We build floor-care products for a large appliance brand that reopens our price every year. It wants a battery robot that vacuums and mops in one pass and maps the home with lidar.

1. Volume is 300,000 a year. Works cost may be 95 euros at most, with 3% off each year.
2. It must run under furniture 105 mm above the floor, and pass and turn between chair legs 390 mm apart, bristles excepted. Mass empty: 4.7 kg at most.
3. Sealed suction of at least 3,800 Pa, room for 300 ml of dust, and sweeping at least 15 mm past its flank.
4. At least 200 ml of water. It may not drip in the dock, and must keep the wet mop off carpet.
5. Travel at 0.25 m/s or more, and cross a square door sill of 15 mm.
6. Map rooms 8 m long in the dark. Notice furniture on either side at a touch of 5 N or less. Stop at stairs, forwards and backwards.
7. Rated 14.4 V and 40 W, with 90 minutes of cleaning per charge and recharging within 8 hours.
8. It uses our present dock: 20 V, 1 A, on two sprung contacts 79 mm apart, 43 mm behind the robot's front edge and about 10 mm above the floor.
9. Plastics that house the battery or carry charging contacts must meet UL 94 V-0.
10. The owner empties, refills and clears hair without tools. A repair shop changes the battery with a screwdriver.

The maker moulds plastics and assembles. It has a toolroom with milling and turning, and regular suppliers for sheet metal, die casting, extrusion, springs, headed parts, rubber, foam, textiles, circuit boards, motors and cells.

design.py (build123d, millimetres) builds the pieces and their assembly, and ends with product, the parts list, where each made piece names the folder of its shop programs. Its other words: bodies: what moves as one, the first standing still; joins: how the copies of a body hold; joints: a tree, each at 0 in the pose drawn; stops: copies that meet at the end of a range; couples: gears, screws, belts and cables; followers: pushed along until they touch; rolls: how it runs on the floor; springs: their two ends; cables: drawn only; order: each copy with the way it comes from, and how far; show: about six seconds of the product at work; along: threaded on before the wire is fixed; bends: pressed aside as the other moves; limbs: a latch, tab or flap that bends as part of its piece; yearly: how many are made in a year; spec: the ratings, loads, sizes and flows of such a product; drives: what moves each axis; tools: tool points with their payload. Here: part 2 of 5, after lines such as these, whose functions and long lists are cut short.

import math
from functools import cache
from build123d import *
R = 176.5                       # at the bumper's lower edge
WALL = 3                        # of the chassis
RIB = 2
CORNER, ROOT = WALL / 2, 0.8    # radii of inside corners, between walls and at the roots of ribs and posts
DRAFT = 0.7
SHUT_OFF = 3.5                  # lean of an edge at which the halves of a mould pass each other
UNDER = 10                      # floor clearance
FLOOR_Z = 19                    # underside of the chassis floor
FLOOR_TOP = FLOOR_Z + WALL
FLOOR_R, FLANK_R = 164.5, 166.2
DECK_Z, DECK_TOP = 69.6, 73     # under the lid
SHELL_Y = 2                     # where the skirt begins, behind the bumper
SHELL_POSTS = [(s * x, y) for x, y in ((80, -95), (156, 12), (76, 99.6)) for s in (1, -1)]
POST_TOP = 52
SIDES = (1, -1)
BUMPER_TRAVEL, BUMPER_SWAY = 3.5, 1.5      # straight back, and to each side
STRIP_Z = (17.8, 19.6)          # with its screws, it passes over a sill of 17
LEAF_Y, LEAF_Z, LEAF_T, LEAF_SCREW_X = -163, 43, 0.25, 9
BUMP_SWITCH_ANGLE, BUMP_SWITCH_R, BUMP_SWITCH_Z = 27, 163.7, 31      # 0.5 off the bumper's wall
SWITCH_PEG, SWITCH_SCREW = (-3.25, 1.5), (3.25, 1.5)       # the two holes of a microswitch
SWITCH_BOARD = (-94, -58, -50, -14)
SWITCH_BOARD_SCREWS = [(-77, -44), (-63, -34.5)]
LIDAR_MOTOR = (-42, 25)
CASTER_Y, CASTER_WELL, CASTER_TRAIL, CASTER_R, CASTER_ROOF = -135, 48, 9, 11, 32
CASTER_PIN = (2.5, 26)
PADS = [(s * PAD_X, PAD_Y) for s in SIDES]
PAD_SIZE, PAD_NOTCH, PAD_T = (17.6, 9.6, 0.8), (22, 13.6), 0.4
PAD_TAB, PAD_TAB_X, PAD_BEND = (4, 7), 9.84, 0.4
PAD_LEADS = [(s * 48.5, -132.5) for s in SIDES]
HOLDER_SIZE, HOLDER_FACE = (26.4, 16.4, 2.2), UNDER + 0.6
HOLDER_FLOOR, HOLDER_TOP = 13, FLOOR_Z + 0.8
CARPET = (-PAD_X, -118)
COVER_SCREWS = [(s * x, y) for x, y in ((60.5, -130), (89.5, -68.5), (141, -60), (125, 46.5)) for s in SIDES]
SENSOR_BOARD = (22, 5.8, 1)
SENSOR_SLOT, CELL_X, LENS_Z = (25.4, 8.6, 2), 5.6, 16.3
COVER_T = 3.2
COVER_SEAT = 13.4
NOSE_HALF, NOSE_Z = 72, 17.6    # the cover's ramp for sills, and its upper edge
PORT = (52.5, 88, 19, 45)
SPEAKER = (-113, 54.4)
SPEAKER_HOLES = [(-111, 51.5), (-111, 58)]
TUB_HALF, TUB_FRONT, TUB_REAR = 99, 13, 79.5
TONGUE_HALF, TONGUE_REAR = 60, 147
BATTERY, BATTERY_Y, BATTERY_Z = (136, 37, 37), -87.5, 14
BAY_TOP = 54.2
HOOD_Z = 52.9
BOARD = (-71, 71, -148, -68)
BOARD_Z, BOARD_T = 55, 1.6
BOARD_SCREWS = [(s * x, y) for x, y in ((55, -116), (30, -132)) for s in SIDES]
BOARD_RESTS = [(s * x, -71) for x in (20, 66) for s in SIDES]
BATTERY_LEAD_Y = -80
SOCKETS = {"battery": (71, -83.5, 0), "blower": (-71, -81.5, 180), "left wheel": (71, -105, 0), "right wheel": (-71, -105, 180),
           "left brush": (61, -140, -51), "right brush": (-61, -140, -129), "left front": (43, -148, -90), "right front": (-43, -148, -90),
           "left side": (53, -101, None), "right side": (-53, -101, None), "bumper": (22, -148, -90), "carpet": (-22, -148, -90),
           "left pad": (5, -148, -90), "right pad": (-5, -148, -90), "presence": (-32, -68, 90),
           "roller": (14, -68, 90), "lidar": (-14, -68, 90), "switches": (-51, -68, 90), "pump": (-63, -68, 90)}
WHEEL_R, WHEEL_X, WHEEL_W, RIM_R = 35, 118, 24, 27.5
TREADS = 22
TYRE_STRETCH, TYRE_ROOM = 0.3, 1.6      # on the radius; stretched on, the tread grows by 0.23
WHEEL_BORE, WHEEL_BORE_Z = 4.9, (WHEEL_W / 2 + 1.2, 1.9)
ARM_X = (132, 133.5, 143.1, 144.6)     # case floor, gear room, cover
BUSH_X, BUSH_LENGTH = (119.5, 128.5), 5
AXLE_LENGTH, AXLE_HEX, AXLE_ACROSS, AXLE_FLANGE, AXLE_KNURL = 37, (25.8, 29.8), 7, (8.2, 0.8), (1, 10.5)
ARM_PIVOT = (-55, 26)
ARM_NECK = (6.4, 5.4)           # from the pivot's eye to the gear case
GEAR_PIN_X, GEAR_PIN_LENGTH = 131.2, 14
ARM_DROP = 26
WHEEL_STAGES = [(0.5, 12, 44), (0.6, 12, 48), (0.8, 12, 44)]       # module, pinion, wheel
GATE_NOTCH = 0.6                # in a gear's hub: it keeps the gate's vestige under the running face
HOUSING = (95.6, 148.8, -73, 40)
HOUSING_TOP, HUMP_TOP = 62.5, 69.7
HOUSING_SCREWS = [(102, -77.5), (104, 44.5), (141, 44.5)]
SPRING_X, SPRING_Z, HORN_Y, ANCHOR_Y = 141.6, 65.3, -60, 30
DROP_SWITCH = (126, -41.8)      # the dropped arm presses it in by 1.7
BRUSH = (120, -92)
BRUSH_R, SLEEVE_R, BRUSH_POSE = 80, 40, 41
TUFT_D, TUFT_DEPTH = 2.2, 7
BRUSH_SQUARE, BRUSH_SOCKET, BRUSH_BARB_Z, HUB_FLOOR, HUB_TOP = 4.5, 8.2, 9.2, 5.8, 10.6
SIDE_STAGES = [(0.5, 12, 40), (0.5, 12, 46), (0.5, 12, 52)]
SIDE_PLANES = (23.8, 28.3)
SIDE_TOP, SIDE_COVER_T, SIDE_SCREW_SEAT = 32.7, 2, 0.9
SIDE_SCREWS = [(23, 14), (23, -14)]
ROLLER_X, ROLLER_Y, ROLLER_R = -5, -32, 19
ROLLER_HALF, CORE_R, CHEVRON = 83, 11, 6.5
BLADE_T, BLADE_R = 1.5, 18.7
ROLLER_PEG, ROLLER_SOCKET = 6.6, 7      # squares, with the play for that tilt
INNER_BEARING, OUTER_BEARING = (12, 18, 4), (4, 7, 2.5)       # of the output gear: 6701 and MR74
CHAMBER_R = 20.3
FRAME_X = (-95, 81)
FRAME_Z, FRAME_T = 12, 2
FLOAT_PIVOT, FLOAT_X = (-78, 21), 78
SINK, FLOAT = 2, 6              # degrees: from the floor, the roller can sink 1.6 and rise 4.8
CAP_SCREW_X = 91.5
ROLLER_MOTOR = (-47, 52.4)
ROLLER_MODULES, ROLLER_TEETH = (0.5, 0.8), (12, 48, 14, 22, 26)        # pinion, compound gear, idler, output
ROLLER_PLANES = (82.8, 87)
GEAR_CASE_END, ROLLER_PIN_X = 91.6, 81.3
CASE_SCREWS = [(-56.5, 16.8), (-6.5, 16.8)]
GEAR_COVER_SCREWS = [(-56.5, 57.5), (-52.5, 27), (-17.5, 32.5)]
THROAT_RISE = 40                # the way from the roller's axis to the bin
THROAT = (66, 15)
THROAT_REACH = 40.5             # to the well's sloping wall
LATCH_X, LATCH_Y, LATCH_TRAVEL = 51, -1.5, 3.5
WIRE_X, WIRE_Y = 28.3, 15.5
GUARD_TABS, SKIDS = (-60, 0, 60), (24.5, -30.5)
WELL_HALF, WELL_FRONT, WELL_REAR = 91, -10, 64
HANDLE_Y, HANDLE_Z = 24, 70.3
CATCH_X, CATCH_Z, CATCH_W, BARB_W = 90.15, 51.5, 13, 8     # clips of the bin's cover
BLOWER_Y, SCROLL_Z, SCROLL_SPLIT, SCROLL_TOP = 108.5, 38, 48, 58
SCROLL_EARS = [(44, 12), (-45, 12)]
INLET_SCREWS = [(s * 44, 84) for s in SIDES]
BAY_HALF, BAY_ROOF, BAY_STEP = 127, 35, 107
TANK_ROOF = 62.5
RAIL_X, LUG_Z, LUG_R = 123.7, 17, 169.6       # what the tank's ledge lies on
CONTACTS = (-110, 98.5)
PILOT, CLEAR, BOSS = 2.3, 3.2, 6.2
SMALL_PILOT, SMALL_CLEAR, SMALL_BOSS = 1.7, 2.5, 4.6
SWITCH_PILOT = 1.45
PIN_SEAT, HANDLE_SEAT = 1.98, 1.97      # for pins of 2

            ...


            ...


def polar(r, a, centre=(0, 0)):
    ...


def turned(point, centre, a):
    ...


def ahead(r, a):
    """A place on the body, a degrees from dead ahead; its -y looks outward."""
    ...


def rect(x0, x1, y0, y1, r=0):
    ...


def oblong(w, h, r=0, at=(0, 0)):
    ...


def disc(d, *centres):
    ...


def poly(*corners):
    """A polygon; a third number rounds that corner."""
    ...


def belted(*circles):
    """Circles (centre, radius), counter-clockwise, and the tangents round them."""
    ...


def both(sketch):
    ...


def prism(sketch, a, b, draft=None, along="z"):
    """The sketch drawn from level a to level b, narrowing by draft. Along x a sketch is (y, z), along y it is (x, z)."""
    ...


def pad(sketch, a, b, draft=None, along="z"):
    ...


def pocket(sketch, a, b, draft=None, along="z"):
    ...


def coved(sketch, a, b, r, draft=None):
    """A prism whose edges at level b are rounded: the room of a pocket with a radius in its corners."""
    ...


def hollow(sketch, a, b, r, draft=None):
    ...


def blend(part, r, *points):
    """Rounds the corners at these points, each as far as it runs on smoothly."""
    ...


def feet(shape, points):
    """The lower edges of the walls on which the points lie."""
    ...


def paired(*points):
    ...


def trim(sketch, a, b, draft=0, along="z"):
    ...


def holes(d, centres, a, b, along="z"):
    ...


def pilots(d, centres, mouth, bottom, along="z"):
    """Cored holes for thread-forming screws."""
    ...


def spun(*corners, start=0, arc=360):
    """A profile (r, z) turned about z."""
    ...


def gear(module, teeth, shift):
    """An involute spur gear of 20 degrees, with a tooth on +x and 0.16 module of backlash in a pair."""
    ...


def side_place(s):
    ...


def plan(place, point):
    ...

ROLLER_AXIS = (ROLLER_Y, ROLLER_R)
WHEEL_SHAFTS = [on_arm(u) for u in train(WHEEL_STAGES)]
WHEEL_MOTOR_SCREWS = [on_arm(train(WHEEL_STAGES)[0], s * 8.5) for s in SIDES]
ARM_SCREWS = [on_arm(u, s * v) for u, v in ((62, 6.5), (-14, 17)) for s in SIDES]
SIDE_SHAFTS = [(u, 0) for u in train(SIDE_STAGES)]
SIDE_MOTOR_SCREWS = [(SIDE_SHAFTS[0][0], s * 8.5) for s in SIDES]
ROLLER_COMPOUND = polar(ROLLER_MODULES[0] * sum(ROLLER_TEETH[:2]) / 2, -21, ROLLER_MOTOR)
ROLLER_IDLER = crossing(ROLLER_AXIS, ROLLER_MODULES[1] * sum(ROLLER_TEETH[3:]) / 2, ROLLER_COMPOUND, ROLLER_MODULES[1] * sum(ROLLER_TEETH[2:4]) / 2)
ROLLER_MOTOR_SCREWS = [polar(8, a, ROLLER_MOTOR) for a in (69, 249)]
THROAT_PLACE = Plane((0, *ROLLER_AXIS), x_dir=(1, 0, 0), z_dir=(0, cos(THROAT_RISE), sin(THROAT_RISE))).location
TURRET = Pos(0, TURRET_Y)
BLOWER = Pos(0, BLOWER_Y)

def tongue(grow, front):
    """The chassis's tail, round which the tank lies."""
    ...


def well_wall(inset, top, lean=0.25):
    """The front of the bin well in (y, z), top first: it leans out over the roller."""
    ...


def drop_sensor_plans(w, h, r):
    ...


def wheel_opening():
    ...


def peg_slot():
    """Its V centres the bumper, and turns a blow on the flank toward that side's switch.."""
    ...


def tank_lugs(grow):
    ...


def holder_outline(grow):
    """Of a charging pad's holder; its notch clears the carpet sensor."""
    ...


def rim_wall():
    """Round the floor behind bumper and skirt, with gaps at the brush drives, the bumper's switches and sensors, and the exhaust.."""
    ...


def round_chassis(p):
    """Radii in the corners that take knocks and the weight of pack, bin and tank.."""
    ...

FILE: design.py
def make_chassis():
    tub_floor, top = UNDER + WALL, DECK_Z - 0.3
    block = lambda grow, front: rect(-TUB_HALF - grow, TUB_HALF + grow, front, TUB_REAR + grow) + tongue(grow, 70)
    bay = lambda grow, rear: rect(-BAY_HALF - grow, BAY_HALF + grow, WELL_REAR - grow, rear)
    cell = lambda grow, r: oblong(BATTERY[0] + grow, BATTERY[1] + grow, r, (0, BATTERY_Y))
    switch = ahead(BUMP_SWITCH_R, BUMP_SWITCH_ANGLE)
    with BuildPart() as p:
        pad(disc(2 * FLOOR_R) + (disc(2 * FLANK_R) & rect(-R, R, -67, 20)) + (disc(2 * 173.2) & rect(-R, R, SHELL_Y + 2, R)), FLOOR_Z, FLOOR_TOP)
        pad(disc(2 * 172.47, (0, BUMPER_TRAVEL)) & both(rect(58, 74, -R, -140)), STRIP_Z[1] + 0.4, FLOOR_TOP)       # buffers of the bumper, over its strip
        pad(rim_wall(), FLOOR_TOP, 66, 0.5)
        # Tank bay: a low roof over the tank's wings, a wall before its high part, and a roof over that
        pad(bay(WALL, BAY_STEP), FLOOR_TOP, BAY_ROOF + WALL)
        pocket(bay(0.2, R + 9), FLOOR_Z, BAY_ROOF)
        pad(both(rect(TONGUE_HALF - WALL, BAY_HALF - 0.2, BAY_STEP - 3.8, BAY_STEP + 0.3)), BAY_ROOF + WALL, 67.5)
        pocket(rect(-R, R, BAY_STEP - 0.6, R + 9) & bay(0.2, R + 9), FLOOR_Z, TANK_ROOF)
        # The ends of these walls lean, and the roof stands back from the lugs, for the mould's shut-offs
        for s in SIDES:
            pocket(poly((BAY_STEP - 1, FLOOR_TOP), (BAY_STEP + 1, FLOOR_TOP), (BAY_STEP + 1, BAY_ROOF + WALL), (BAY_STEP - 2.2, BAY_ROOF + WALL)), s * (BAY_HALF - 2), s * (BAY_HALF + 4), 0, "x")
        pocket(both(poly((BAY_HALF - 2, BAY_ROOF + WALL), (BAY_HALF + 1, BAY_ROOF + WALL), (BAY_HALF + 1, 68), (BAY_HALF - 6, 68))), BAY_STEP - 5, BAY_STEP + 1, 0, "y")
        pad(disc(2 * 168) & rect(3.4 - RAIL_X, RAIL_X - 3.4, BAY_STEP - 1, R), TANK_ROOF, TANK_ROOF + WALL)
        pad(tank_lugs(0), FLOOR_Z, LUG_Z)       # they carry the tank
        pad(tongue(0.5, BAY_STEP - 2), TANK_ROOF + WALL, 67)
        # Tub of the bin well and the blower
        pad(rect(-TUB_HALF, TUB_HALF, TUB_FRONT, WELL_REAR + 4), UNDER, FLOOR_TOP, -DRAFT)
        pad(block(0, WELL_REAR - 1), UNDER, BAY_ROOF + WALL, -DRAFT)
        pad(tongue(0, BAY_STEP - 2), UNDER, TANK_ROOF + 1, -DRAFT)
        pocket(rect(-TUB_HALF + WALL, TUB_HALF - WALL, TUB_FRONT + WALL, WELL_REAR + 4), tub_floor, BAY_ROOF + WALL + 1, -DRAFT)
        pocket(block(-WALL, WELL_REAR), tub_floor, top, -DRAFT)
        pocket(rect(-TUB_HALF + 2.4, TUB_HALF - 2.4, -65.8, TUB_FRONT - 0.15), FLOOR_Z, FLOOR_TOP)
        # Hood over the roller, beside its motor and round the lidar's
        pad(rect(-WELL_HALF - 2, 27, -62, -5) + rect(-70, 27, -67, -60) - disc(29, plan(TURRET, LIDAR_MOTOR)), HOOD_Z, HOOD_Z + WALL)
        # Bin well, with the throat's window and the notch for the inlet duct
        outer = prism(poly(*well_wall(0, top, -0.2), (TUB_FRONT, UNDER), (WELL_REAR + 4, UNDER), (WELL_REAR + 4, top)), -R, R, 0, "x")
        inner = prism(poly(*well_wall(WALL, top + 1), (TUB_FRONT + WALL, tub_floor), (R, tub_floor), (R, top + 1)), -R, R, 0, "x")
        add(outer & prism(rect(-WELL_HALF - WALL - 0.6, WELL_HALF + WALL + 0.6, -20, WELL_REAR + WALL + 0.6), UNDER, top, 0.5))
        add(inner & prism(rect(-WELL_HALF + 0.5, WELL_HALF - 0.5, -20, WELL_REAR - 0.1), tub_floor, top + 1, -0.5), mode=Mode.SUBTRACT)
        add(THROAT_PLACE * prism(oblong(*THROAT, 4), THROAT_REACH - 9, THROAT_REACH + WALL + 1, 0), mode=Mode.SUBTRACT)
        pocket(oblong(80.4, 8, at=(0, WELL_REAR + 1)), tub_floor, top + 1, -DRAFT)
        pocket(both(rect(WELL_HALF + WALL, TUB_HALF - 2.6, 58, 70)), tub_floor, top + 1, -0.5)
        pocket(both(rect(WELL_HALF - 2, WELL_HALF + WALL + 1, HANDLE_Y - CATCH_W / 2 - 1, HANDLE_Y + CATCH_W / 2 + 1)), top + 1, CATCH_Z - 8)      # room for the bin's clips
        gusset = poly((WELL_HALF + WALL, FLOOR_Z), (WELL_HALF + WALL + 1.7, FLOOR_Z), (WELL_HALF + WALL, 36))      # leans the corner's shut-off
        add(prism(both(gusset), 0, TUB_FRONT + WALL + 1, 0, "y") & outer & prism(rect(-R, R, 0, TUB_FRONT + WALL), FLOOR_Z, 37))
        stop = turned((9, FRAME_Z + FRAME_T), FLOAT_PIVOT, FLOAT)[1]
        add(prism(both(rect(69, 71, 7, TUB_FRONT + 0.5)), stop + 0.1, 37, -DRAFT) - inner)      # ends the roller's lift
        # Underside: emptying ports, label recess, drains
        pocket(both(rect(*PORT, 2.5)), UNDER, tub_floor)
        pocket(rect(-53.5, 53.5, 78, 121, 3), UNDER, UNDER + 0.3)
        holes(2.5, [(0, 57), (0, 137), (61.5, 72), (-61.5, 72)], UNDER, tub_floor)
        holes(2.5, [(0, 72)], UNDER, UNDER + 0.8)
        # Battery bay and caster well, open downward
        pad(cell(1.4 + 2 * WALL, 4), FLOOR_TOP, BAY_TOP)
        ends = poly((-74.8, FLOOR_TOP), (74.8, FLOOR_TOP), (70.4, BAY_TOP), (-70.4, BAY_TOP))      # of the rear wall: they lean for the shut-off
        add(prism(ends, -70, -60, 0, "y") & prism(rect(-R, R, -68.6, -64.7), FLOOR_TOP, BAY_TOP))
        pocket(rect(-76, 76, -65.8, -60), FLOOR_TOP, HOOD_Z)
        pad(disc(CASTER_WELL + 2 * WALL, (0, CASTER_Y)), FLOOR_TOP, CASTER_ROOF + WALL)
        add(prism(cell(1.4, 2), FLOOR_Z, BAY_TOP - 2.6) & coved(oblong(2 * R, BATTERY[1] + 1.4, at=(0, BATTERY_Y)), FLOOR_Z, BAY_TOP - 2.6, CORNER), mode=Mode.SUBTRACT)
        pad(disc(9, (0, CASTER_Y)), CASTER_ROOF + WALL, CASTER_ROOF + 12)
        pocket(disc(4.1, (0, CASTER_Y)), CASTER_ROOF, CASTER_ROOF + 12, -0.5)
        holes(3.4, [(SOCKETS["battery"][0] - 5.15, SOCKETS["battery"][1] + s * 8.15) for s in SIDES], BAY_TOP, BAY_TOP - 2.6)     # for the clips of the Micro-Fit socket
        pad(both(oblong(RIB, 16, at=(34, -116.5)) + rect(23, 67, -125.5, -123.5) + rect(70.5, 96.5, -86, -84)), FLOOR_TOP, 46, 0.5)
        pocket(oblong(14.2, 12, at=(BATTERY[0] / 2, BATTERY_LEAD_Y + 0.75)), BAY_TOP, FLOOR_Z, SHUT_OFF)      # the lead follows the pack out
        pad(both(rect(25, 30, -134.2, -129.8) + rect(5, 12.6, -112, -108) + rect(10, 13.6, -161, -157)), FLOOR_TOP, CASTER_ROOF + WALL - 0.4)     # webs at the caster well
        pad(both(rect(26, 32.4, -138, -133)), FLOOR_TOP, 49.6, 0.5)
        pad(both(poly((68.6, -109), (68.6, -132.4), (61.5, -139.6), (23, -139.6), (23, -137), (60.4, -137), (66, -131.3), (66, -109))), FLOOR_TOP, 50, 0.5)
        pad(rect(-129, -58, 86, 88.4) + rect(-94, -91.6, 81, 104.5) + rect(-129, -126.6, 62, 104.5), BAY_ROOF + WALL, 58, 0.5)
        pad(both(rect(146.5, 163, 46, 48.6)), FLOOR_TOP, 56, 0.5)       # bulkheads behind the wheels
        pad(both(rect(HOUSING[1] + 1.6, 155.3, ARM_PIVOT[0] - RIB / 2, ARM_PIVOT[0] + RIB / 2)), FLOOR_TOP, ARM_PIVOT[1] + 3)       # keeps the arm's pin in
        pad(both(rect(69.6, 71.6, -108, -84)), FLOOR_Z, 14)
        # Tower of the leaf springs, and pedestals of the bumper switches
        pad(rect(-18, 18, LEAF_Y - 0.3, LEAF_Y + WALL), FLOOR_TOP, LEAF_Z + 5)
        pad(both(rect(LEAF_SCREW_X - 2.3, LEAF_SCREW_X + 2.3, LEAF_Y + 1, LEAF_Y + 8)), FLOOR_TOP, LEAF_Z + 3.5)
        add(prism(oblong(40, 12, at=(0, LEAF_Z + 1.9)), LEAF_Y, LEAF_Y - 3, 0, "y"), mode=Mode.SUBTRACT)
        holes(SMALL_PILOT, [(s * LEAF_SCREW_X, LEAF_Z) for s in SIDES], LEAF_Y - 1, LEAF_Y + 7, "y")
        pad(both(switch * oblong(11, 4.2, at=(0, SWITCH_SCREW[1]))), FLOOR_TOP, BUMP_SWITCH_Z)
        pad(both(switch * disc(1.92, SWITCH_PEG)), BUMP_SWITCH_Z, BUMP_SWITCH_Z + 3, DRAFT)
        pocket(both(switch * disc(SWITCH_PILOT + 0.05, SWITCH_SCREW)), BUMP_SWITCH_Z, BUMP_SWITCH_Z - 5, 0.5)
        pocket(both(peg_slot()), FLOOR_Z, FLOOR_TOP)
        hollow(disc(CASTER_WELL, (0, CASTER_Y)), FLOOR_Z, CASTER_ROOF, CORNER)
        # Saddles of the roller frame's pivots
        pad(both(rect(FLOAT_X + 3, FLOAT_X + 11, FLOAT_PIVOT[0] - 4.5, FLOAT_PIVOT[0] + 4.5)), FLOOR_TOP, FLOAT_PIVOT[1] + 4.5)
        pad(both(disc(BOSS, (CAP_SCREW_X, FLOAT_PIVOT[0]))), FLOOR_TOP, 28)
        pocket(both(rect(FLOAT_X - 3, FLOAT_X + 3, FLOAT_PIVOT[0] - 4.5, -60)), FLOOR_Z, FLOOR_TOP)
        pocket(both(rect(FLOAT_X + 2, FLOAT_X + 9.4, FLOAT_PIVOT[0] - 2.15, FLOAT_PIVOT[0] + 2.15)), FLOOR_Z, FLOAT_PIVOT[1] + 2.1)
        pilots(PILOT, [(s * CAP_SCREW_X, FLOAT_PIVOT[0]) for s in SIDES], FLOOR_Z, 28)
        # Openings for wheels, brush shafts, sensors and leads
        pocket(both(wheel_opening() + rect(104.5, 147.2, -56, -40)), FLOOR_Z, FLOOR_TOP)
        holes(10, [(s * BRUSH[0], BRUSH[1]) for s in SIDES], FLOOR_Z, FLOOR_TOP)
        pocket(drop_sensor_plans(*SENSOR_SLOT), FLOOR_Z, FLOOR_TOP)
        holes(7, [CARPET, *PAD_LEADS], FLOOR_Z, FLOOR_TOP)
        # Seats of the charging pads' holders and of the carpet sensor
        pocket(both(Pos(*PADS[0]) * holder_outline(0.1)), FLOOR_Z, HOLDER_TOP)
        holes(SMALL_CLEAR, PADS, FLOOR_Z, FLOOR_TOP)
        pad(disc(16.6, CARPET), FLOOR_Z, UNDER + COVER_T + 0.2)
        pocket(disc(12.9, CARPET), UNDER + COVER_T, FLOOR_Z, 0.55)
        pocket(oblong(14, 9, 2, SPEAKER), FLOOR_Z, FLOOR_TOP)
        pocket(oblong(10, 6, at=CONTACTS), BAY_ROOF, BAY_ROOF + WALL)
        # Screw bosses under the floor
        hung = [(s * x, y) for x, y in HOUSING_SCREWS for s in SIDES]
        pad(disc(BOSS, *hung), FLOOR_Z, 15)
        pad(disc(BOSS, *COVER_SCREWS), FLOOR_Z, COVER_SEAT + 1.6)
        pocket(both(rect(85, 94, -65.9, -60)), COVER_SEAT, FLOOR_Z, 0)      # flush with the roller's opening
        pilots(PILOT, hung, FLOOR_TOP, 15)
        pilots(PILOT, COVER_SCREWS, COVER_SEAT + 1.6, FLOOR_TOP)
        drives = [plan(side_place(s), c) for s in SIDES for c in SIDE_SCREWS]
        pad(disc(SMALL_BOSS, *drives), FLOOR_Z, 17.2)
        pilots(SMALL_PILOT, drives, FLOOR_TOP, 17.2)
        # Posts of top shell, board, blower and inlet duct
        for posts, foot in ((SHELL_POSTS[:4], FLOOR_TOP), (SHELL_POSTS[4:], BAY_ROOF + WALL)):
            pad(disc(11.4, *posts), foot, POST_TOP)
            pocket(disc(7, *posts), foot - WALL, POST_TOP - WALL)
        holes(CLEAR, SHELL_POSTS, POST_TOP - 4, POST_TOP)
        pad(disc(4, *BOARD_RESTS), BAY_TOP, BOARD_Z)
        pad(disc(BOSS, *BOARD_SCREWS), FLOOR_TOP, BOARD_Z)
        pilots(SMALL_PILOT, BOARD_SCREWS, BOARD_Z, BOARD_Z - 7)
        pocket(disc(3.4, *BOARD_SCREWS), FLOOR_Z, BOARD_Z - 9, 0.5)
        mounts = [plan(BLOWER, c) for c in SCROLL_EARS]
        pad(disc(BOSS + 0.6, *mounts), tub_floor, SCROLL_Z - 2)
        pocket(disc(PILOT + 0.1, *mounts), SCROLL_Z - 2, tub_floor + 1, 0.5)
        pad(disc(BOSS, *INLET_SCREWS), tub_floor, 20)
        pilots(PILOT, INLET_SCREWS, 20, tub_floor - 0.4)
        round_chassis(p)
    return p.part


def cover_form(lift):
    """What lies above the bottom cover's face: a flat dish with a mound round each brush."""
    rim = min(lift, 1.8)
    dish = spun((0, UNDER + lift), (148, UNDER + lift), (165, 14.6 + rim), (174.1, 17.1 + rim), (174.1, 30), (0, 30), start=90)
    fade = spun((0, 7), (144, 7), (164, 15), (0, 15), start=90)
    mound = ((Pos(BRUSH[0] - 2, BRUSH[1] - 1) * spun((0, 8), (17, 8), (39, 9.3), (41.5, 10.3), (41.5, 16), (0, 16))) & fade).translate((0, 0, lift))
    return dish + mound + mound.mirror(Plane.YZ)


def cover_ribs():
    crosswise = [(100, 140, 62), (50, 100, -111.6), (70, 100, -124), (74, 102, -88), (100, 146, -68.5), (133, 150, 30)]
    along = [(77, -128, -87), (68, -140, -111), (99.5, -124, -87), (152, 20, 50), (120, 38, 62)]
    sound_way = rect(-120, -104.2, 48, 62) - rect(-121, -106, 49.6, 63)       # from the speaker to its holes
    return both(Sketch() + [rect(a, b, y - RIB / 2, y + RIB / 2) for a, b, y in crosswise] + [rect(x - RIB / 2, x + RIB / 2, a, b) for x, a, b in along]) + sound_way


def make_bottom_cover():
    hubs, front = [(s * BRUSH[0], BRUSH[1]) for s in SIDES], -61.7
    arm_stop = turned((front, FLOAT_PIVOT[1] - 3), FLOAT_PIVOT, -SINK)[1]       # the roller frame's arms land on it
    outline = disc(2 * 164.8) + (disc(2 * 173.6) & rect(-R, R, SHELL_Y + 1, R))
    with BuildPart() as p:
        add(cover_form(0))
        trim(outline, FLOOR_Z, 0, DRAFT)
        # What stands up inside: collars and rails with a radius at their roots, then seats and ribs.
        standing = [prism(both(rect(102.7, 149, -51.8, 24.8) + rect(102.7, 133.3, 0, 38.8)), 5, FLOOR_Z, 0.5),
                    prism(disc(CASTER_WELL + 3.8, (0, CASTER_Y)), 5, FLOOR_Z, 0.5),
                    prism(rect(-99, 99, front - 1.8, TUB_FRONT), 5, arm_stop, 0.5) & prism(rect(-R, R, -R, TUB_FRONT - 1), UNDER, arm_stop, 2 * SHUT_OFF),
                    prism(both(rect(RAIL_X - 0.2, BAY_HALF, WELL_REAR, 130)), 5, FLOOR_Z - 0.1, 0.5) & prism(rect(-R, R, WELL_REAR + 1, R), UNDER, FLOOR_Z, 2 * SHUT_OFF)]
        add(cover_form(COVER_T) - standing, mode=Mode.SUBTRACT)
        face, rail = UNDER + COVER_T, front - 1.7
        collar = [(102.8, 0, face), (120, -51.7, face), (144, -51.7, 14.1), (148.9, -13, 13.5), (147.4, 24.7, 13.5), (140, 24.7, face), (133.2, 32, face), (118, 38.7, face)]
        blend(p, 1.2, *paired(*collar), (0, rail, face), *paired((91, rail, 12.8), (96, rail, 12.4), (98.9, -61, 12.4), (98.9, -58, 12.8), (98.9, -20, face)))
        blend(p, 1.2, (0, CASTER_Y - CASTER_WELL / 2 - 1.8, 15.6), (0, CASTER_Y + CASTER_WELL / 2 + 1.8, face), *paired((BAY_HALF, 71, face)))
        seats = [prism(drop_sensor_plans(31, 11.6, 2) & (disc(2 * 163.2) + rect(-R, R, -60, R)), 12, 17, 0.5), prism(disc(10, *COVER_SCREWS), 5, COVER_SEAT + 1.6, 0.5),
                 prism(disc(33, *hubs), 5, 13.6, 0.5), prism(cover_ribs(), 5, FLOOR_Z - 0.2, 0.5)]
        inside = cover_form(1) & prism(outline, FLOOR_Z, 0, DRAFT)
        for seat in seats:
            add(seat & inside)
        # The nose runs up at 45 degrees behind the bumper's strip, and rides onto a sill.
        nose = lambda z: prism(oblong(2 * NOSE_HALF, 70, at=(0, -FLOOR_R)), z, FLOOR_TOP, 30)
        add(spun((FLOOR_R - 6, NOSE_Z - 3), (FLOOR_R, NOSE_Z - 3), (FLOOR_R, FLOOR_Z), (FLOOR_R - 1.6, FLOOR_Z)) & nose(NOSE_Z - 3.5))
        add(spun((FLOOR_R - 6, NOSE_Z - 6), (FLOOR_R + 2, NOSE_Z - 6), (FLOOR_R + 2, NOSE_Z + 2)) & nose(UNDER), mode=Mode.SUBTRACT)
        pocket(rect(-97.2, 97.2, front, 20) + rect(-TUB_HALF - 0.5, TUB_HALF + 0.5, TUB_FRONT - 0.4, 70) + rect(-RAIL_X, RAIL_X, WELL_REAR + 0.5, R), 5, FLOOR_TOP, 0.5)
        pocket(tank_lugs(0.5), FLOOR_Z, LUG_Z - 0.1, 2 * SHUT_OFF)
        pocket(both(wheel_opening()), 5, FLOOR_TOP, 0.5)
        pocket(disc(CASTER_WELL + 0.2, (0, CASTER_Y)), 5, FLOOR_TOP, 0.5)
        pocket(disc(13.6, CARPET), UNDER - 1, FLOOR_Z)
        pocket(disc(29, *hubs), 7, 11.2)
        pocket(disc(10.6, *hubs), 11, FLOOR_Z)
        pocket(drop_sensor_plans(25.6, 8.8, 2), 9, FLOOR_Z, 0.5)
        pocket(both(Pos(*PADS[0]) * holder_outline(0.3)), UNDER - 1, UNDER + 5)
        pocket(disc(6.6, *COVER_SCREWS), 7, COVER_SEAT)
        holes(CLEAR, COVER_SCREWS, 7, FLOOR_Z)
        pocket(disc(3, *SPEAKER_HOLES), UNDER, FLOOR_Z)
        pocket(oblong(121, 31, 3, (0, BATTERY_Y)), UNDER + COVER_T, BATTERY_Z - 2.2)      # locates the battery's pad
        # Radii at the roots of the ribs
        flanks = [(123, -69.5), (123, -67.5), (88, -87), (88, -89), (88, -112.6), (58, -112.6), (63, -110.6), (67, -126), (69, -126), (76, -100), (78, -100), (76, -118), (78, -118),
                  (125, 63), (110, 61), (130, 61), (119, 50), (121, 50), (141, 31), (151, 35), (153, 35)]
        sound_way = [(-112, 48), (-112, 49.6), (-104.2, 55), (-106, 55)]
        fillet(feet(p, [(x, y, FLOOR_Z - 1) for x, y in [(s * x, y) for x, y in flanks for s in SIDES] + sound_way]), ROOT)
    return p.part


def make_port_plug():
    w, h = PORT[1] - PORT[0], PORT[3] - PORT[2]
    with BuildPart() as p:
        pad(oblong(w + 0.08, h + 0.08, 2.5), WALL, 0, DRAFT)
        chamfer(p.edges().group_by(Axis.Z)[0], 0.5)
        pad(oblong(w + 3, h + 3, 3.5), WALL + 1.2, WALL, 1)
        pocket(oblong(w - 4, h - 4, 1), WALL + 1.2, 1.6, 1)
    return p.part


def make_pad_holder():
    """It is screwed under the chassis and looks through the bottom cover, so that no lead ties the cover."""
    with BuildPart() as p:
        pad(holder_outline(0), HOLDER_TOP, HOLDER_FACE)
        pocket(holder_outline(-1.6) - disc(SMALL_BOSS), HOLDER_TOP, HOLDER_FLOOR)
        pilots(SMALL_PILOT, [(0, 0)], HOLDER_TOP, HOLDER_FLOOR)
        pocket(both(oblong(1, PAD_TAB[0] + 0.3, at=(PAD_TAB_X + 0.1, 0))), HOLDER_FACE, HOLDER_FLOOR)
    return p.part


def make_charging_pad(folded=True):
    """Its tabs pass through the holder and are folded flat on its floor."""
    (width, height), outer, inner = PAD_TAB, PAD_TAB_X + PAD_T / 2, PAD_TAB_X - PAD_T / 2
    floor = PAD_T + HOLDER_FLOOR - HOLDER_FACE
    tip = inner - PAD_BEND - (height - floor + PAD_BEND - math.pi / 2 * (PAD_BEND + PAD_T / 2))
    end = [(outer, floor + PAD_T, PAD_BEND + PAD_T), (tip, floor + PAD_T), (tip, floor), (inner, floor, PAD_BEND)] if folded else [(outer, height), (inner, height)]
    with BuildPart() as p:
        pad(oblong(*PAD_SIZE) - disc(PAD_NOTCH[0], (0, PAD_NOTCH[1])), 0, PAD_T)
        pad(both(poly((0, 0), (outer, 0, PAD_BEND + PAD_T), *end, (inner, PAD_T, PAD_BEND), (0, PAD_T))), -width / 2, width / 2, 0, "y")
    return p.part


def make_sensor_sleeve():
    with BuildPart() as p:
        add(spun((5, 0), (6.3, 0), (6.55, 0.5), (6.55, 8), (3, 8), (3, 7), (5, 7)))
    return p.part


def make_drop_sensor_holder():
    """Opaque, with a cell for the lamp and one for the receiver. It is pressed into the chassis, and the cover lies under its ears."""
    w, h, r = SENSOR_SLOT
    with BuildPart() as p:
        pad(oblong(w - 0.2, h - 0.1, r), FLOOR_Z, 14.4, 1)
        pad(oblong(w + 0.1, h + 0.1, r), FLOOR_Z, FLOOR_Z + 1, 1)
        pad(oblong(w, h, r), FLOOR_Z + 1, 25, 2)
        pad(oblong(30, 6, 1), FLOOR_Z, 17, 1)
        pocket(both(oblong(9.8, 5, 0.8, (CELL_X, 0))), 23, LENS_Z)
        pocket(oblong(22.7, 6.1, 0.8), 25, 23, 1)
        pocket(both(oblong(8.4, 3.6, 0.6, (CELL_X, 0))), 14.4, LENS_Z)
    return p.part


def make_drop_sensor_lens():
    """The window of one cell."""
    with BuildPart() as p:
        pad(oblong(9.5, 4.7, 0.8), 0, 1)
        pad(oblong(8.3, 3.5, 0.6), 0, -1.2)
    return p.part

def make_drop_sensor_board():
    with BuildPart() as p:
        pad(oblong(*SENSOR_BOARD[:2]), 0, SENSOR_BOARD[2])
    return p.part


def main_board_outline():
    x0, x1, y0, y1 = BOARD
    return [(x0, y1), (x0, y0 + 16), (x0 + 20, y0), (x1 - 20, y0), (x1, y0 + 16), (x1, y1)]


def make_main_board():
    with BuildPart() as p:
        pad(poly(*main_board_outline()), 0, BOARD_T)
        holes(2.7, BOARD_SCREWS, 0, BOARD_T)
    return p.part


def make_switch_board():
    with BuildPart() as p:
        pad(rect(*SWITCH_BOARD), 0, BOARD_T)
        holes(2.7, SWITCH_BOARD_SCREWS, 0, BOARD_T)
    return p.part


def make_battery_pad():
    with BuildPart() as p:
        pad(oblong(120, 30, 3), 0, 4)
    return p.part


# ================================================================ caster

def make_caster_fork():
    room = lambda grow: rect(-10 - grow, 10 + grow, CASTER_TRAIL - 12 - grow, 30) & disc(2 * (20.9 + grow))
    with BuildPart() as p:
        add(spun((0, 6.5), (14, 6.5, 16), (22.5, 14, 7), (22.8, 27), (0, 27), start=90))
        add(spun((0, 8.3), (13.4, 8.3, 14), (20.8, 14.8, 5), (21.1, 28), (0, 28), start=90) - prism(room(1.7) + oblong(CASTER_PIN[1] + 4, 5.6, at=(0, CASTER_TRAIL)), 5, 24.6, 0.5), mode=Mode.SUBTRACT)
        blend(p, ROOT, (0, CASTER_TRAIL - 13.7, 8.3))
        pocket(room(0), 5, 23, 0.5)
        blend(p, 0.9, (0, CASTER_TRAIL - 12, 23), (0, 20.9, 23), *paired((10, CASTER_TRAIL, 23), (10, CASTER_TRAIL - 12, 15), (10, 18.3, 18)))
        pad(disc(8.4), 24.6, CASTER_ROOF - 0.05)
        blend(p, 0.4, (4.2, 0, 24.6))
        holes(3.94, [(0, 0)], 24, CASTER_ROOF)
        # The axle clicks into two notches; the wheel is prised out to clear it of hair
        notch = poly((-2, -5), (2, -5), (1.05, -1.1), (1.05, 0), (-1.05, 0), (-1.05, -1.1)) + disc(CASTER_PIN[0] + 0.02)
        pocket(Pos(CASTER_TRAIL, CASTER_R) * notch, *(s * (CASTER_PIN[1] / 2 + 0.15) for s in SIDES), 0, "x")
    return p.part


def make_caster_wheel():
    with BuildPart() as p:
        add(spun((1.3, 0), (1.4, -9.6), (3.2, -9.6), (3.4, -1), (7, -1), (7.2, -9), (8.4, -9), (CASTER_R + 0.55, 0, 14), (8.4, 9), (7.2, 9), (7, 1), (3.4, 1), (3.2, 9.6), (1.4, 9.6)))
    return p.part


CASTER_STEM = [(0, 0), (1.6, 0), (2, 0.6), (2, 19.4), (3.5, 19.4), (3.5, 20.9), (0, 20.9)]


def make_caster_stem():
    with BuildPart() as p:
        add(spun(*CASTER_STEM))
    return p.part



def toothed(module, teeth, shift, a, b):
    pad(gear(module, teeth, shift), a, b, 0)


def dish(module, teeth, hub, a, b):
    """Cores a wheel between hub and rim."""
    pocket(disc(module * (teeth - 3.1) - 2.6) - disc(hub), a, b)


def pinion(bore):
    with BuildPart() as p:
        toothed(0.5, 12, 0.3, 0, 4.2)
        holes(bore, [(0, 0)], 0, 4.2)
    return p.part


def compound_gear(wheel, small, length=9):
    """The wheel lies at z 0 to 3.8, its pinion beyond."""
    with BuildPart() as p:
        toothed(*wheel, -0.3, 0, 3.8)
        toothed(*small, 3.8, length)
        dish(*wheel, 6, 0, 2)
        pocket(rect(0, 4, -1.2, 1.2), 0, GATE_NOTCH, 10)
        holes(2.1, [(0, 0)], 0, length)
    return p.part


def make_motor_pinion(): return pinion(1.95)
def make_roller_pinion(): return pinion(2.25)
def make_wheel_first_gear(): return compound_gear(WHEEL_STAGES[0][::2], (*WHEEL_STAGES[1][:2], 0.3))
def make_wheel_second_gear(): return compound_gear(WHEEL_STAGES[1][::2], (*WHEEL_STAGES[2][:2], 0.3))
def make_side_first_gear(): return compound_gear(SIDE_STAGES[0][::2], (*SIDE_STAGES[1][:2], 0.3), 8.6)
def make_side_second_gear(): return compound_gear(SIDE_STAGES[1][::2], (*SIDE_STAGES[2][:2], 0.3), 8.6)
def make_roller_first_gear(): return compound_gear((ROLLER_MODULES[0], ROLLER_TEETH[1]), (ROLLER_MODULES[1], ROLLER_TEETH[2], 0.2), 8.5)


def hexagon(across):
    return poly(*[polar(across / 2 / cos(30), 60 * k) for k in range(6)])


def make_wheel_output_gear():
    with BuildPart() as p:
        toothed(*WHEEL_STAGES[2][::2], -0.3, 0, 4.5)
        pad(disc(11), 4.5, 6)
        pad(disc(8.6), 6, 9)
        dish(*WHEEL_STAGES[2][::2], 12, 0, 2.4)
        pocket(rect(-1.3, 1.3, 0, 6), 9, 9 - GATE_NOTCH, 10)
        pocket(hexagon(AXLE_ACROSS + 0.04), 0, 4, 0)
        pocket(disc(AXLE_FLANGE[0] + 0.2), 0, AXLE_FLANGE[1] + 0.1)
        holes(5.04, [(0, 0)], 0, 9)
    return p.part


def make_side_output_gear():
    """With its shaft, which ends in a square on which the brush clicks."""
    with BuildPart() as p:
        toothed(*SIDE_STAGES[2][::2], -0.3, SIDE_PLANES[1], SIDE_TOP - 0.3)
        dish(*SIDE_STAGES[2][::2], 7, SIDE_TOP - 0.3, SIDE_TOP - 2.5)
        pad(disc(5.4), SIDE_TOP - 0.3, SIDE_TOP + 1.5)
        pad(disc(6.8), SIDE_PLANES[1], 14.3)
        pad(disc(6.2), 14.3, 11.3)
        pad(oblong(BRUSH_SQUARE, BRUSH_SQUARE, 0.5), 11.3, 4.4, 0.5)
        chamfer(p.edges().group_by(Axis.Z)[0], 0.4)
        pocket(both(poly((2.3, BRUSH_BARB_Z - 0.5), (1.8, BRUSH_BARB_Z), (1.8, HUB_TOP), (2.3, HUB_TOP + 0.1))), -3, 3, 0, "x")      # notches for the brush's barbs
        pocket(disc(2.8), SIDE_TOP + 1.5, 13, 0.5)
    return p.part


def make_roller_idler():
    with BuildPart() as p:
        toothed(ROLLER_MODULES[1], ROLLER_TEETH[3], -0.2, 0, 4.3)
        dish(ROLLER_MODULES[1], ROLLER_TEETH[3], 5.4, 0, 2.2)
        holes(2.1, [(0, 0)], 0, 4.3)
    return p.part


def drive_square(size):
    return Rot(0, 0, 45) * oblong(size, size, 0.5)


def make_roller_output_gear():
    with BuildPart() as p:
        toothed(ROLLER_MODULES[1], ROLLER_TEETH[4], 0.2, 0, 4.3)
        pad(disc(INNER_BEARING[0] + 1.6), 0, -0.5)
        pad(disc(INNER_BEARING[0] + 0.03), -0.5, -3.5)
        pad(disc(INNER_BEARING[0] - 0.05), -3.5, -7.3)
        pad(disc(OUTER_BEARING[0] + 0.9), 4.3, 4.6)
        pad(disc(OUTER_BEARING[0] - 0.03), 4.6, 4.6 + OUTER_BEARING[2])
        pocket(drive_square(ROLLER_SOCKET), -7.3, 2, 0.5)
    return p.part


# ================================================================ wheel modules

def arm_outline():
    motor, axle = WHEEL_SHAFTS[0], WHEEL_SHAFTS[-1]
    return belted((motor, 14), (axle, 20.8)) + disc(SMALL_BOSS + 1, *ARM_SCREWS[2:]) + disc(7.8, ARM_PIVOT) + oblong(*ARM_NECK, at=(ARM_PIVOT[0], ARM_PIVOT[1] + 4.4))


def make_left_arm():
    back, floor, rim, _ = ARM_X
    motor, axle = WHEEL_SHAFTS[0], WHEEL_SHAFTS[-1]
    with BuildPart() as p:
        pad(arm_outline(), rim, back, along="x")
        pocket(belted((motor, 12.4), (axle, 19.2)) - disc(SMALL_BOSS + 1, *ARM_SCREWS[:2]), rim, floor, along="x")
        pad(disc(7.5, ARM_PIVOT), back, HOUSING[0] + 2.2, 0.55, "x")
        pad(disc(12, axle), back, BUSH_X[0], along="x")
        # Horn with the spring's eye, on a foot that takes the blow at the end of the drop; the finger trips the drop switch
        horn = poly(motor, polar(13.5, 80, motor), (HORN_Y, 60.5, 4), (HORN_Y, SPRING_Z + 2.6, 1.5), (HORN_Y - 8, SPRING_Z + 1.5, 1.5), (HORN_Y - 8, 60), polar(13.5, 165, motor))
        pad(horn - disc(26.4, motor), rim, rim - 3, along="x")
        pad(rect(HORN_Y - 8, HORN_Y - 5.5, 63.2, 65.2), rim - 3, DROP_SWITCH[0] - 2.5, 0.5, "x")
        holes(2, [(HORN_Y - 2.6, SPRING_Z)], rim - 4, rim, "x")
        pocket(disc(4.12, ARM_PIVOT), HOUSING[0] + 2.2, rim, -0.55, "x")
        holes(6, [axle], WHEEL_X, floor, "x")
        for x in BUSH_X:
            holes(7.95, [axle], x, x + BUSH_LENGTH, "x")
        pad(disc(3.5, *WHEEL_SHAFTS[1:3]), back, GEAR_PIN_X - 0.8, along="x")
        holes(PIN_SEAT, WHEEL_SHAFTS[1:3], GEAR_PIN_X, floor, "x")
        holes(6.5, [motor], back, floor, "x")
        holes(2.7, WHEEL_MOTOR_SCREWS, back, floor, "x")
        pilots(SMALL_PILOT, ARM_SCREWS, rim, rim - 8, "x")
    return p.part


def make_left_arm_cover():
    _, _, rim, face = ARM_X
    with BuildPart() as p:
        pad(arm_outline(), rim, face, along="x")
        pad(disc(7.4, ARM_PIVOT) + disc(9, WHEEL_SHAFTS[-1]), face, HOUSING[1] - 2.2, along="x")
        holes(4.15, [ARM_PIVOT], rim, HOUSING[1], "x")
        holes(5.1, WHEEL_SHAFTS[-1:], rim, face + 0.8, "x")
        pad(disc(4.6, *WHEEL_SHAFTS[1:3]), face, face + 1.6, along="x")
        holes(2.04, WHEEL_SHAFTS[1:3], rim, GEAR_PIN_X + GEAR_PIN_LENGTH + 0.2, "x")
        holes(SMALL_CLEAR, ARM_SCREWS, rim, face, "x")
    return p.part


def make_left_wheel_housing():
    x0, x1, y0, y1 = HOUSING
    roof, axle, rim = HOUSING_TOP - 2.8, WHEEL_SHAFTS[-1], ARM_X[2]
    walls = lambda t, u: poly((x0 + t, y0 + u, 2.5 - t), (x1 - t, y0 + u, 5 - t), (x1 - t, y1 - u, 2.5 - t), (x0 + t, y1 - u, 2.5 - t))
    with BuildPart() as p:
        pad(walls(0, 0), FLOOR_TOP, HOUSING_TOP, 0.5)
        pad(Sketch([belted((c, 3.6), ((c[0], c[1] - math.copysign(5.4, c[1])), 3.5)).face() for c in HOUSING_SCREWS]), FLOOR_TOP, FLOOR_TOP + 3)
        add(prism(disc(2 * (WHEEL_R + TYRE_ROOM + 2.3), axle) & rect(-40, 40, roof, HUMP_TOP), 90, 140, 0, "x") & prism(oblong(WHEEL_W + 6.4, 80, at=(WHEEL_X, 0)), roof, 72))
        pocket(walls(1.9, 2.6), FLOOR_TOP, roof, 0.5)
        add(prism(disc(2 * (WHEEL_R + TYRE_ROOM), axle) + rect(-15.6, 15.6, roof, 72), 90, 140, 0, "x") & prism(oblong(WHEEL_W + 2.2, 80, at=(WHEEL_X, 0)), roof - 1, 72), mode=Mode.SUBTRACT)
        pad(rect(rim - 2.4, rim - 0.2, 0, 5), roof, WHEEL_R + 20.83)       # upper stop
        # The horn's slot ends the drop
        pocket(rect(rim - 3.5, rim + 0.5, HORN_Y - 9, turned((HORN_Y, 64.2), ARM_PIVOT, -ARM_DROP)[0]) + rect(DROP_SWITCH[0] - 3.2, rim, HORN_Y - 9, HORN_Y - 4.5), roof, HOUSING_TOP)
        pad(rect(SPRING_X - 2.5, SPRING_X + 2.5, ANCHOR_Y, ANCHOR_Y + 3.5, 1), HOUSING_TOP, SPRING_Z + 3)
        pocket(oblong(1.2, 5, at=(SPRING_X, ANCHOR_Y + 2)), SPRING_Z + 3, SPRING_Z)
        pad(Pos(*DROP_SWITCH) * disc(1.92, SWITCH_PEG), HOUSING_TOP, HOUSING_TOP + 3, DRAFT)
        pad(Pos(*DROP_SWITCH) * disc(4.2, SWITCH_SCREW), roof, HOUSING_TOP - 5)
        pocket(Pos(*DROP_SWITCH) * disc(SWITCH_PILOT + 0.05, SWITCH_SCREW), HOUSING_TOP, HOUSING_TOP - 5, 0.5)
        pocket(rect(x0 + 2.6, x0 + 10, -52, -36, 2), roof, HOUSING_TOP)     # the motor's lead
        holes(3.95, [ARM_PIVOT], x0 - 1, x1 + 1, "x")
        holes(CLEAR, HOUSING_SCREWS, FLOOR_TOP, FLOOR_TOP + 3)
    return p.part


def handed(left):
    with BuildPart() as p:
        add(mirror(left, Plane.YZ, mode=Mode.PRIVATE))
    return p.part


def make_right_arm(): return handed(make_left_arm())
def make_right_arm_cover(): return handed(make_left_arm_cover())
def make_right_wheel_housing(): return handed(make_left_wheel_housing())


def rim_body(r):
    """The wheel's rim with the keys that drive the tyre."""
    keys = [Rot(0, 0, 60 * k) * oblong(2, 3, at=(r, 0)) for k in range(6)]
    return prism(disc(2 * r) + keys, WHEEL_W, 0, 0.5)


def make_wheel(drilled=True):
    """Its face is at z 0; it is hollow toward the arm."""
    with BuildPart() as p:
        add(rim_body(RIM_R))
        pocket(disc(2 * (RIM_R - WALL)), WHEEL_W, 3.4)
        pad(disc(11), 3.4, WHEEL_W / 2 + 1.2)
        with PolarLocations(0, 6):
            add(prism(rect(4, RIM_R - 2, -1, 1), 3.4, 12))
        pocket(disc(48) - disc(16), 0, 0.6)
        pocket(disc(WHEEL_BORE if drilled else WHEEL_BORE - 0.4), *WHEEL_BORE_Z, 0 if drilled else DRAFT)      # drilled, so that it grips the axle's knurl all along
    return p.part


def make_tyre():
    """Bars right across, which hook over the edge of a sill."""
    bar = poly(polar(WHEEL_R - 3, -5.8), polar(WHEEL_R - 0.05, -4.8), (WHEEL_R, 0), polar(WHEEL_R - 0.05, 4.8), polar(WHEEL_R - 3, 5.8))
    bars = Sketch([(Rot(0, 0, -90 + 360 * k / TREADS) * bar).face() for k in range(TREADS)])
    with BuildPart() as p:
        pad(disc(2 * WHEEL_R - 4.4), 0, WHEEL_W, 0)
        pad(bars, 0, WHEEL_W, 0)
        add(rim_body(RIM_R - TYRE_STRETCH), mode=Mode.SUBTRACT)        # stretched on
    return p.part


ARM_PIN = [(0, 0), (1.6, 0), (2, 0.6), (2, 53), (3.2, 53), (3.2, 54.2), (0, 54.2)]


def make_arm_pin():
    """Its head lies between the housing and a rib of the chassis.."""
    with BuildPart() as p:
        add(spun(*ARM_PIN))
    return p.part


AXLE_PROFILE = [(0, 0), (2.1, 0), (2.48, 0.7), (2.48, AXLE_LENGTH - 0.5), (2.1, AXLE_LENGTH), (0, AXLE_LENGTH)]


def make_axle():
    """Knurled where it is pressed into the wheel."""
    with BuildPart() as p:
        add(spun(*AXLE_PROFILE))
        pad(hexagon(AXLE_ACROSS), *AXLE_HEX, 0)
        pad(disc(AXLE_FLANGE[0]), AXLE_HEX[0], AXLE_HEX[0] + AXLE_FLANGE[1])
    return p.part


# ================================================================ side brushes

def side_outline(inset=0):
    shape = belted((SIDE_SHAFTS[-1], 15.8 - inset), (SIDE_SHAFTS[0], 13.4 - inset))
    return shape - disc(SMALL_BOSS + 0.6, *SIDE_SCREWS) if inset else shape + disc(SMALL_BOSS + 0.6, *SIDE_SCREWS)


def make_side_case():
    with BuildPart() as p:
        pad(side_outline(), SIDE_TOP, FLOOR_TOP)
        pocket(side_outline(1.6), SIDE_TOP, FLOOR_TOP + 1.5)
        pad(disc(9.8), FLOOR_TOP, 11.3)
        pocket(disc(7.2), FLOOR_TOP + 1.5, 14.2)
        holes(6.35, [(0, 0)], 11, 15)
        holes(PIN_SEAT, SIDE_SHAFTS[1:3], FLOOR_TOP, SIDE_TOP)
        pilots(SMALL_CLEAR, SIDE_SCREWS, SIDE_TOP, FLOOR_TOP)
    return p.part


def make_side_cover():
    with BuildPart() as p:
        pad(side_outline(), 0, SIDE_COVER_T)
        pocket(disc(6.4, *SIDE_SCREWS), SIDE_COVER_T, SIDE_SCREW_SEAT)
        holes(5.55, [(0, 0)], 0, SIDE_COVER_T)
        holes(2.04, SIDE_SHAFTS[1:3], 0, 1.4)
        holes(6.5, SIDE_SHAFTS[:1], 0, SIDE_COVER_T)
        holes(2.7, SIDE_MOTOR_SCREWS, 0, SIDE_COVER_T)
        holes(SMALL_CLEAR, SIDE_SCREWS, 0, SIDE_COVER_T)
    return p.part


def brush_arm(k):
    """The mouth of a sleeve: x runs outward and down."""
    return Rot(0, 0, 120 * k) * Pos(SLEEVE_R, 0, 2.6) * Rot(0, 5.7, 0)


def brush_core_body():
    """What the hub is moulded round: a face that shows, and six ribs that drive the rubber."""
    rib = poly((0, 3.7), (4.9, 3.7), (8, 4.6), (8, HUB_FLOOR), (0, HUB_FLOOR))
    with BuildPart() as p:
        pad(disc(10), 3.7, 2.5)
        pad(disc(9), 3.7, HUB_FLOOR)
        with PolarLocations(0, 6):
            add(prism(rib, -0.8, 0.8, 0, "y"))
    return p.part


def make_brush_core():
    """Hard, with a square socket and two fingers that click on the shaft: 18 N on, 30 N off."""
    half = BRUSH_SQUARE / 2
    finger = poly((half, HUB_FLOOR), (half + 0.9, HUB_FLOOR), (half + 0.8, HUB_TOP), (half + 0.1, HUB_TOP), (1.83, BRUSH_BARB_Z + 0.5), (1.83, BRUSH_BARB_Z), (half, BRUSH_BARB_Z - 0.42))
    with BuildPart() as p:
        add(brush_core_body())
        pad(both(rect(half, 5, -half, half)) & disc(BRUSH_SOCKET), HUB_FLOOR, HUB_TOP - 1)
        pocket(oblong(BRUSH_SQUARE, BRUSH_SQUARE, 0.4), HUB_FLOOR, 4.2)
        pad(both(finger), -1.2, 1.2, 0, "x")
        pocket(Rot(0, 0, 90) * both(rect(half - 1, half, -1.3, 1.3)), 2.5, 4.2)       # the barbs are formed through two slots
    return p.part


def make_brush_hub(drilled=True):
    with BuildPart() as p:
        add(spun((0, 2.6), (8.5, 2.6, 14), (13.8, 6.3, 1.5), (13.7, HUB_TOP), (0, HUB_TOP), start=60))
        for k in range(3):
            add(brush_arm(k) * prism(oblong(4.8, 3.6, 1.5), 0, 11 - SLEEVE_R, 0, "x"))
            if drilled:
                add(brush_arm(k) * prism(disc(TUFT_D), 0, -TUFT_DEPTH, 0, "x"), mode=Mode.SUBTRACT)
        pocket(disc(22), HUB_TOP, HUB_FLOOR)
        add(brush_core_body(), mode=Mode.SUBTRACT)
    return p.part


def make_tuft():
    """A fan of bristles that lies on the floor."""
    length = BRUSH_R - SLEEVE_R
    strands = [poly((0, 0.3 * k - 0.32), (length - abs(k) * 0.25, 1.65 * k - 0.66), (length - abs(k) * 0.25, 1.65 * k + 0.66), (0, 0.3 * k + 0.32)) for k in range(-4, 5)]
    with BuildPart() as p:
        pad(disc(TUFT_D - 0.05), 0.8 - TUFT_DEPTH, 0.6, 0, "x")
        add(Pos(0.2, 0) * Rot(0, -2.7, 0) * prism(strands[0] + strands[1:], -0.45, 0.45))
    return p.part


# ================================================================ roller module

def chamber(r, bottom=FRAME_Z):
    """The arch over the roller in (y, z), with a flat for the throat."""
    y, z = ROLLER_AXIS
    return poly((y - r - 0.25, bottom), (y - r, z + r, r - 0.5), (y + r * (1 - sin(THROAT_RISE)) / cos(THROAT_RISE), z + r, 1),
                (y + r, z + r * (1 - cos(THROAT_RISE)) / sin(THROAT_RISE), 1), (y + r + 0.2, bottom))


def latch_place(s):
    return Location((ROLLER_X + s * LATCH_X, LATCH_Y, 0), (0, 0, 90 - 90 * s))


def at_latches(sketch):
    return Sketch([f for s in SIDES for f in (latch_place(s) * sketch).faces()])


def make_roller_frame():
    x0, x1 = FRAME_X
    y, z = FLOAT_PIVOT
    with BuildPart() as p:
        add(prism(chamber(CHAMBER_R + 1.8), -R, R, 0, "x") & prism(rect(x0, x1, -90, 20), FRAME_Z, 45, 0.5))
        pad(rect(x0, x1, -59.2, 10.2, 1), FRAME_Z, FRAME_Z + FRAME_T)
        pad(Sketch([rect(ROLLER_X + x - 4, ROLLER_X + x + 4, -59.2, -53.6).face() for x in GUARD_TABS]), FRAME_Z + FRAME_T, 20)
        pocket(Sketch([rect(ROLLER_X + x - 2.4, ROLLER_X + x + 2.4, -57.6, -54.4).face() for x in GUARD_TABS]), FRAME_Z, 18.4)
        pad(Sketch([rect(x1 - 8, x1, c[0] - 2.6, c[0] + 2.6).face() for c in CASE_SCREWS]), FRAME_Z + FRAME_T, 19.4, 0.55)
        # Arms and pivots
        arms = both(rect(FLOAT_X - 2, FLOAT_X + 2, y - 3.5, -52.6))
        pad(arms, z, z + 3, 1)
        pad(arms, z, z - 3, 1)
        root = poly((-59.2, FRAME_Z), (-53, FRAME_Z), (-53.1, z), (-60.2, z))        # its front leans for the shut-off
        add(prism(root, -R, R, 0, "x") & prism(both(rect(FLOAT_X - 2.15, FLOAT_X + 2.15, -62, -52)), FRAME_Z, z, 0.55))
        for s in SIDES:
            pad(disc(3.9, FLOAT_PIVOT), s * FLOAT_X, s * (FLOAT_X + 9), 0, "x")
        add(prism(chamber(CHAMBER_R, FRAME_Z - 1), -R, R, 0, "x") & prism(rect(x0 + 1.6, x1 - 1.9, -90, 20), FRAME_Z - 1, 45, 0.5), mode=Mode.SUBTRACT)
        add(THROAT_PLACE * prism(oblong(*THROAT, 4), CHAMBER_R - 3, CHAMBER_R + 4, 0), mode=Mode.SUBTRACT)
        pocket(poly((x1 - 1.1, FRAME_Z - 0.2), (x1 - 2.2, FRAME_Z + 4.5), (x1 - 2.2, FRAME_Z - 0.2)), ROLLER_Y - 16, ROLLER_Y + 16, 0, "y")      # the roller tilts out
        pocket(belted((ROLLER_AXIS, 6.6), ((ROLLER_Y, 5), 6.9)), x1 - 2.5, x1 + 0.4, along="x")
        pocket(at_latches(rect(5.5 - LATCH_TRAVEL, 8.1, -4.8, 4.8)), FRAME_Z, FRAME_Z + FRAME_T)
        holes(SMALL_PILOT, CASE_SCREWS, x1, x1 - 6.5, "x")
    return p.part


def make_pivot_cap():
    with BuildPart() as p:
        pad(rect(-9.5, 4, -4, 4, 1.5), 0, -2.5)
        holes(CLEAR, [(0, 0)], 0, -3)
    return p.part


def gear_case_outline(inset=0):
    shape = belted((ROLLER_AXIS, 13.6 - inset), (ROLLER_COMPOUND, 14.8 - inset), (ROLLER_MOTOR, 14.2 - inset))
    return shape - disc(SMALL_BOSS + 0.4, *GEAR_COVER_SCREWS) if inset else shape + disc(SMALL_BOSS + 0.4, *GEAR_COVER_SCREWS)


def make_roller_gear_case():
    back, floor = FRAME_X[1], FRAME_X[1] + 1.5
    with BuildPart() as p:
        pad(gear_case_outline(), back, GEAR_CASE_END, along="x")
        pad(belted((CASE_SCREWS[0], 2.6), (CASE_SCREWS[1], 2.6)), back, floor, along="x")
        pocket(gear_case_outline(1.5), GEAR_CASE_END, floor, along="x")
        pad(disc(INNER_BEARING[1] + 3.2, ROLLER_AXIS), floor, floor + INNER_BEARING[2], along="x")
        holes(INNER_BEARING[1] - 0.04, [ROLLER_AXIS], floor, floor + INNER_BEARING[2] - 1, "x")
        pocket(disc(INNER_BEARING[1] + 0.2, ROLLER_AXIS), floor + INNER_BEARING[2], floor + INNER_BEARING[2] - 1, 5, "x")
        holes(INNER_BEARING[1] - 2, [ROLLER_AXIS], back, floor, "x")
        pad(disc(3.8, ROLLER_IDLER), floor, ROLLER_PLANES[1] - 0.2, along="x")
        pad(disc(4.6, ROLLER_COMPOUND) - disc(27.8, ROLLER_MOTOR), back, back - 0.6, along="x")
        holes(PIN_SEAT, [ROLLER_COMPOUND], ROLLER_PIN_X, GEAR_CASE_END, "x")
        holes(PIN_SEAT, [ROLLER_IDLER], back, GEAR_CASE_END, "x")       # the frame's wall closes it
        holes(6.5, [ROLLER_MOTOR], back, floor, "x")
        holes(2.7, ROLLER_MOTOR_SCREWS, back, floor, "x")
        holes(SMALL_CLEAR, CASE_SCREWS, back, floor, "x")
        pilots(SMALL_PILOT, GEAR_COVER_SCREWS, GEAR_CASE_END, GEAR_CASE_END - 8, "x")
    return p.part


def make_roller_gear_cover():
    a, b = GEAR_CASE_END, GEAR_CASE_END + 1.5
    with BuildPart() as p:
        pad(gear_case_outline(), a, b, along="x")
        pad(disc(OUTER_BEARING[1] + 3.4, ROLLER_AXIS), b, a + OUTER_BEARING[2] + 1.1, along="x")
        holes(OUTER_BEARING[1] - 0.04, [ROLLER_AXIS], a, a + OUTER_BEARING[2], "x")
        holes(OUTER_BEARING[1] - 1.2, [ROLLER_AXIS], a, b + 3, "x")
        pad(disc(4.6, ROLLER_COMPOUND, ROLLER_IDLER), b, b + 1.2, along="x")
        holes(2.04, [ROLLER_COMPOUND, ROLLER_IDLER], a, b + 0.4, "x")
        holes(SMALL_CLEAR, GEAR_COVER_SCREWS, a, b, "x")
    return p.part


def chevron(width, end=ROLLER_HALF - 2):
    """Its ends meet the floor first, and sweep the dirt to the middle."""
    w, tip = width / 2, CHEVRON * (1 - 2 * end / (ROLLER_HALF - 2))
    return poly((-end, tip - w), (0, CHEVRON - w), (end, tip - w), (end, tip + w), (0, CHEVRON + w), (-end, tip + w))


def rod(r, half=ROLLER_HALF):
    return prism(disc(2 * r), -half, half, 0, "x").rotate(Axis.X, 45)


def wire_gaps(r):
    return [prism(disc(50) - disc(2 * r), s * WIRE_X - 1.4, s * WIRE_X + 1.4, 0, "x") for s in SIDES]


def make_roller_core():
    """Along x, with chevron channels for bristles and blades in turn, and a straight square peg at its driven end."""
    end = ROLLER_HALF - 1.6
    with BuildPart() as p:
        add(rod(CORE_R, end))
        for turn, groove in ((0, 2.2), (90, BLADE_T + 0.25)):
            channel = (prism(chevron(5.6, end + 1), 2, 16) & rod(14, end)) - (prism(chevron(groove, end + 1), 16, 2, 0.5) - rod(CORE_R + 0.6))
            add([channel.rotate(Axis.X, turn), channel.rotate(Axis.X, turn + 180)])
        add(prism(disc(30), end - 0.3, ROLLER_HALF + 0.3, 0, "x") & prism(poly((end, -16), (ROLLER_HALF, -16), (ROLLER_HALF + 0.2, 0), (ROLLER_HALF, 16), (end, 16), (end - 0.2, 0)), -16, 16, 0, "y"))
        pad(drive_square(ROLLER_PEG), ROLLER_HALF, ROLLER_HALF + 5.2, 0, "x")
        pad(drive_square(ROLLER_PEG), ROLLER_HALF + 5.2, ROLLER_HALF + 6, 30, "x")
        pocket(disc(2 * CORE_R - 5), -end, end - 0.4, 0.5, "x")
    return p.part


def make_roller_blade():
    with BuildPart() as p:
        add((prism(chevron(BLADE_T), 2, ROLLER_R, 0) & rod(BLADE_R)) - rod(CORE_R + 0.6) - wire_gaps(14.8))
    return p.part


def make_bristle_row():
    with BuildPart() as p:
        add((prism(chevron(1.95), 2, ROLLER_R + 1, 0) & rod(ROLLER_R)) - rod(CORE_R + 0.6) - wire_gaps(14.8))
    return p.part


def make_roller_plug():
    with BuildPart() as p:
        pad(disc(30), 0, 1.6)
        pad(disc(2 * CORE_R - 4.95), 1.6, 7, 0.5)
        pad(disc(6.2), 7, 7.8)
        pocket(disc(2 * CORE_R - 8.2) - disc(6.4), 7, 1.8)
        holes(2.97, [(0, 0)], 0, 6.5)
    return p.part
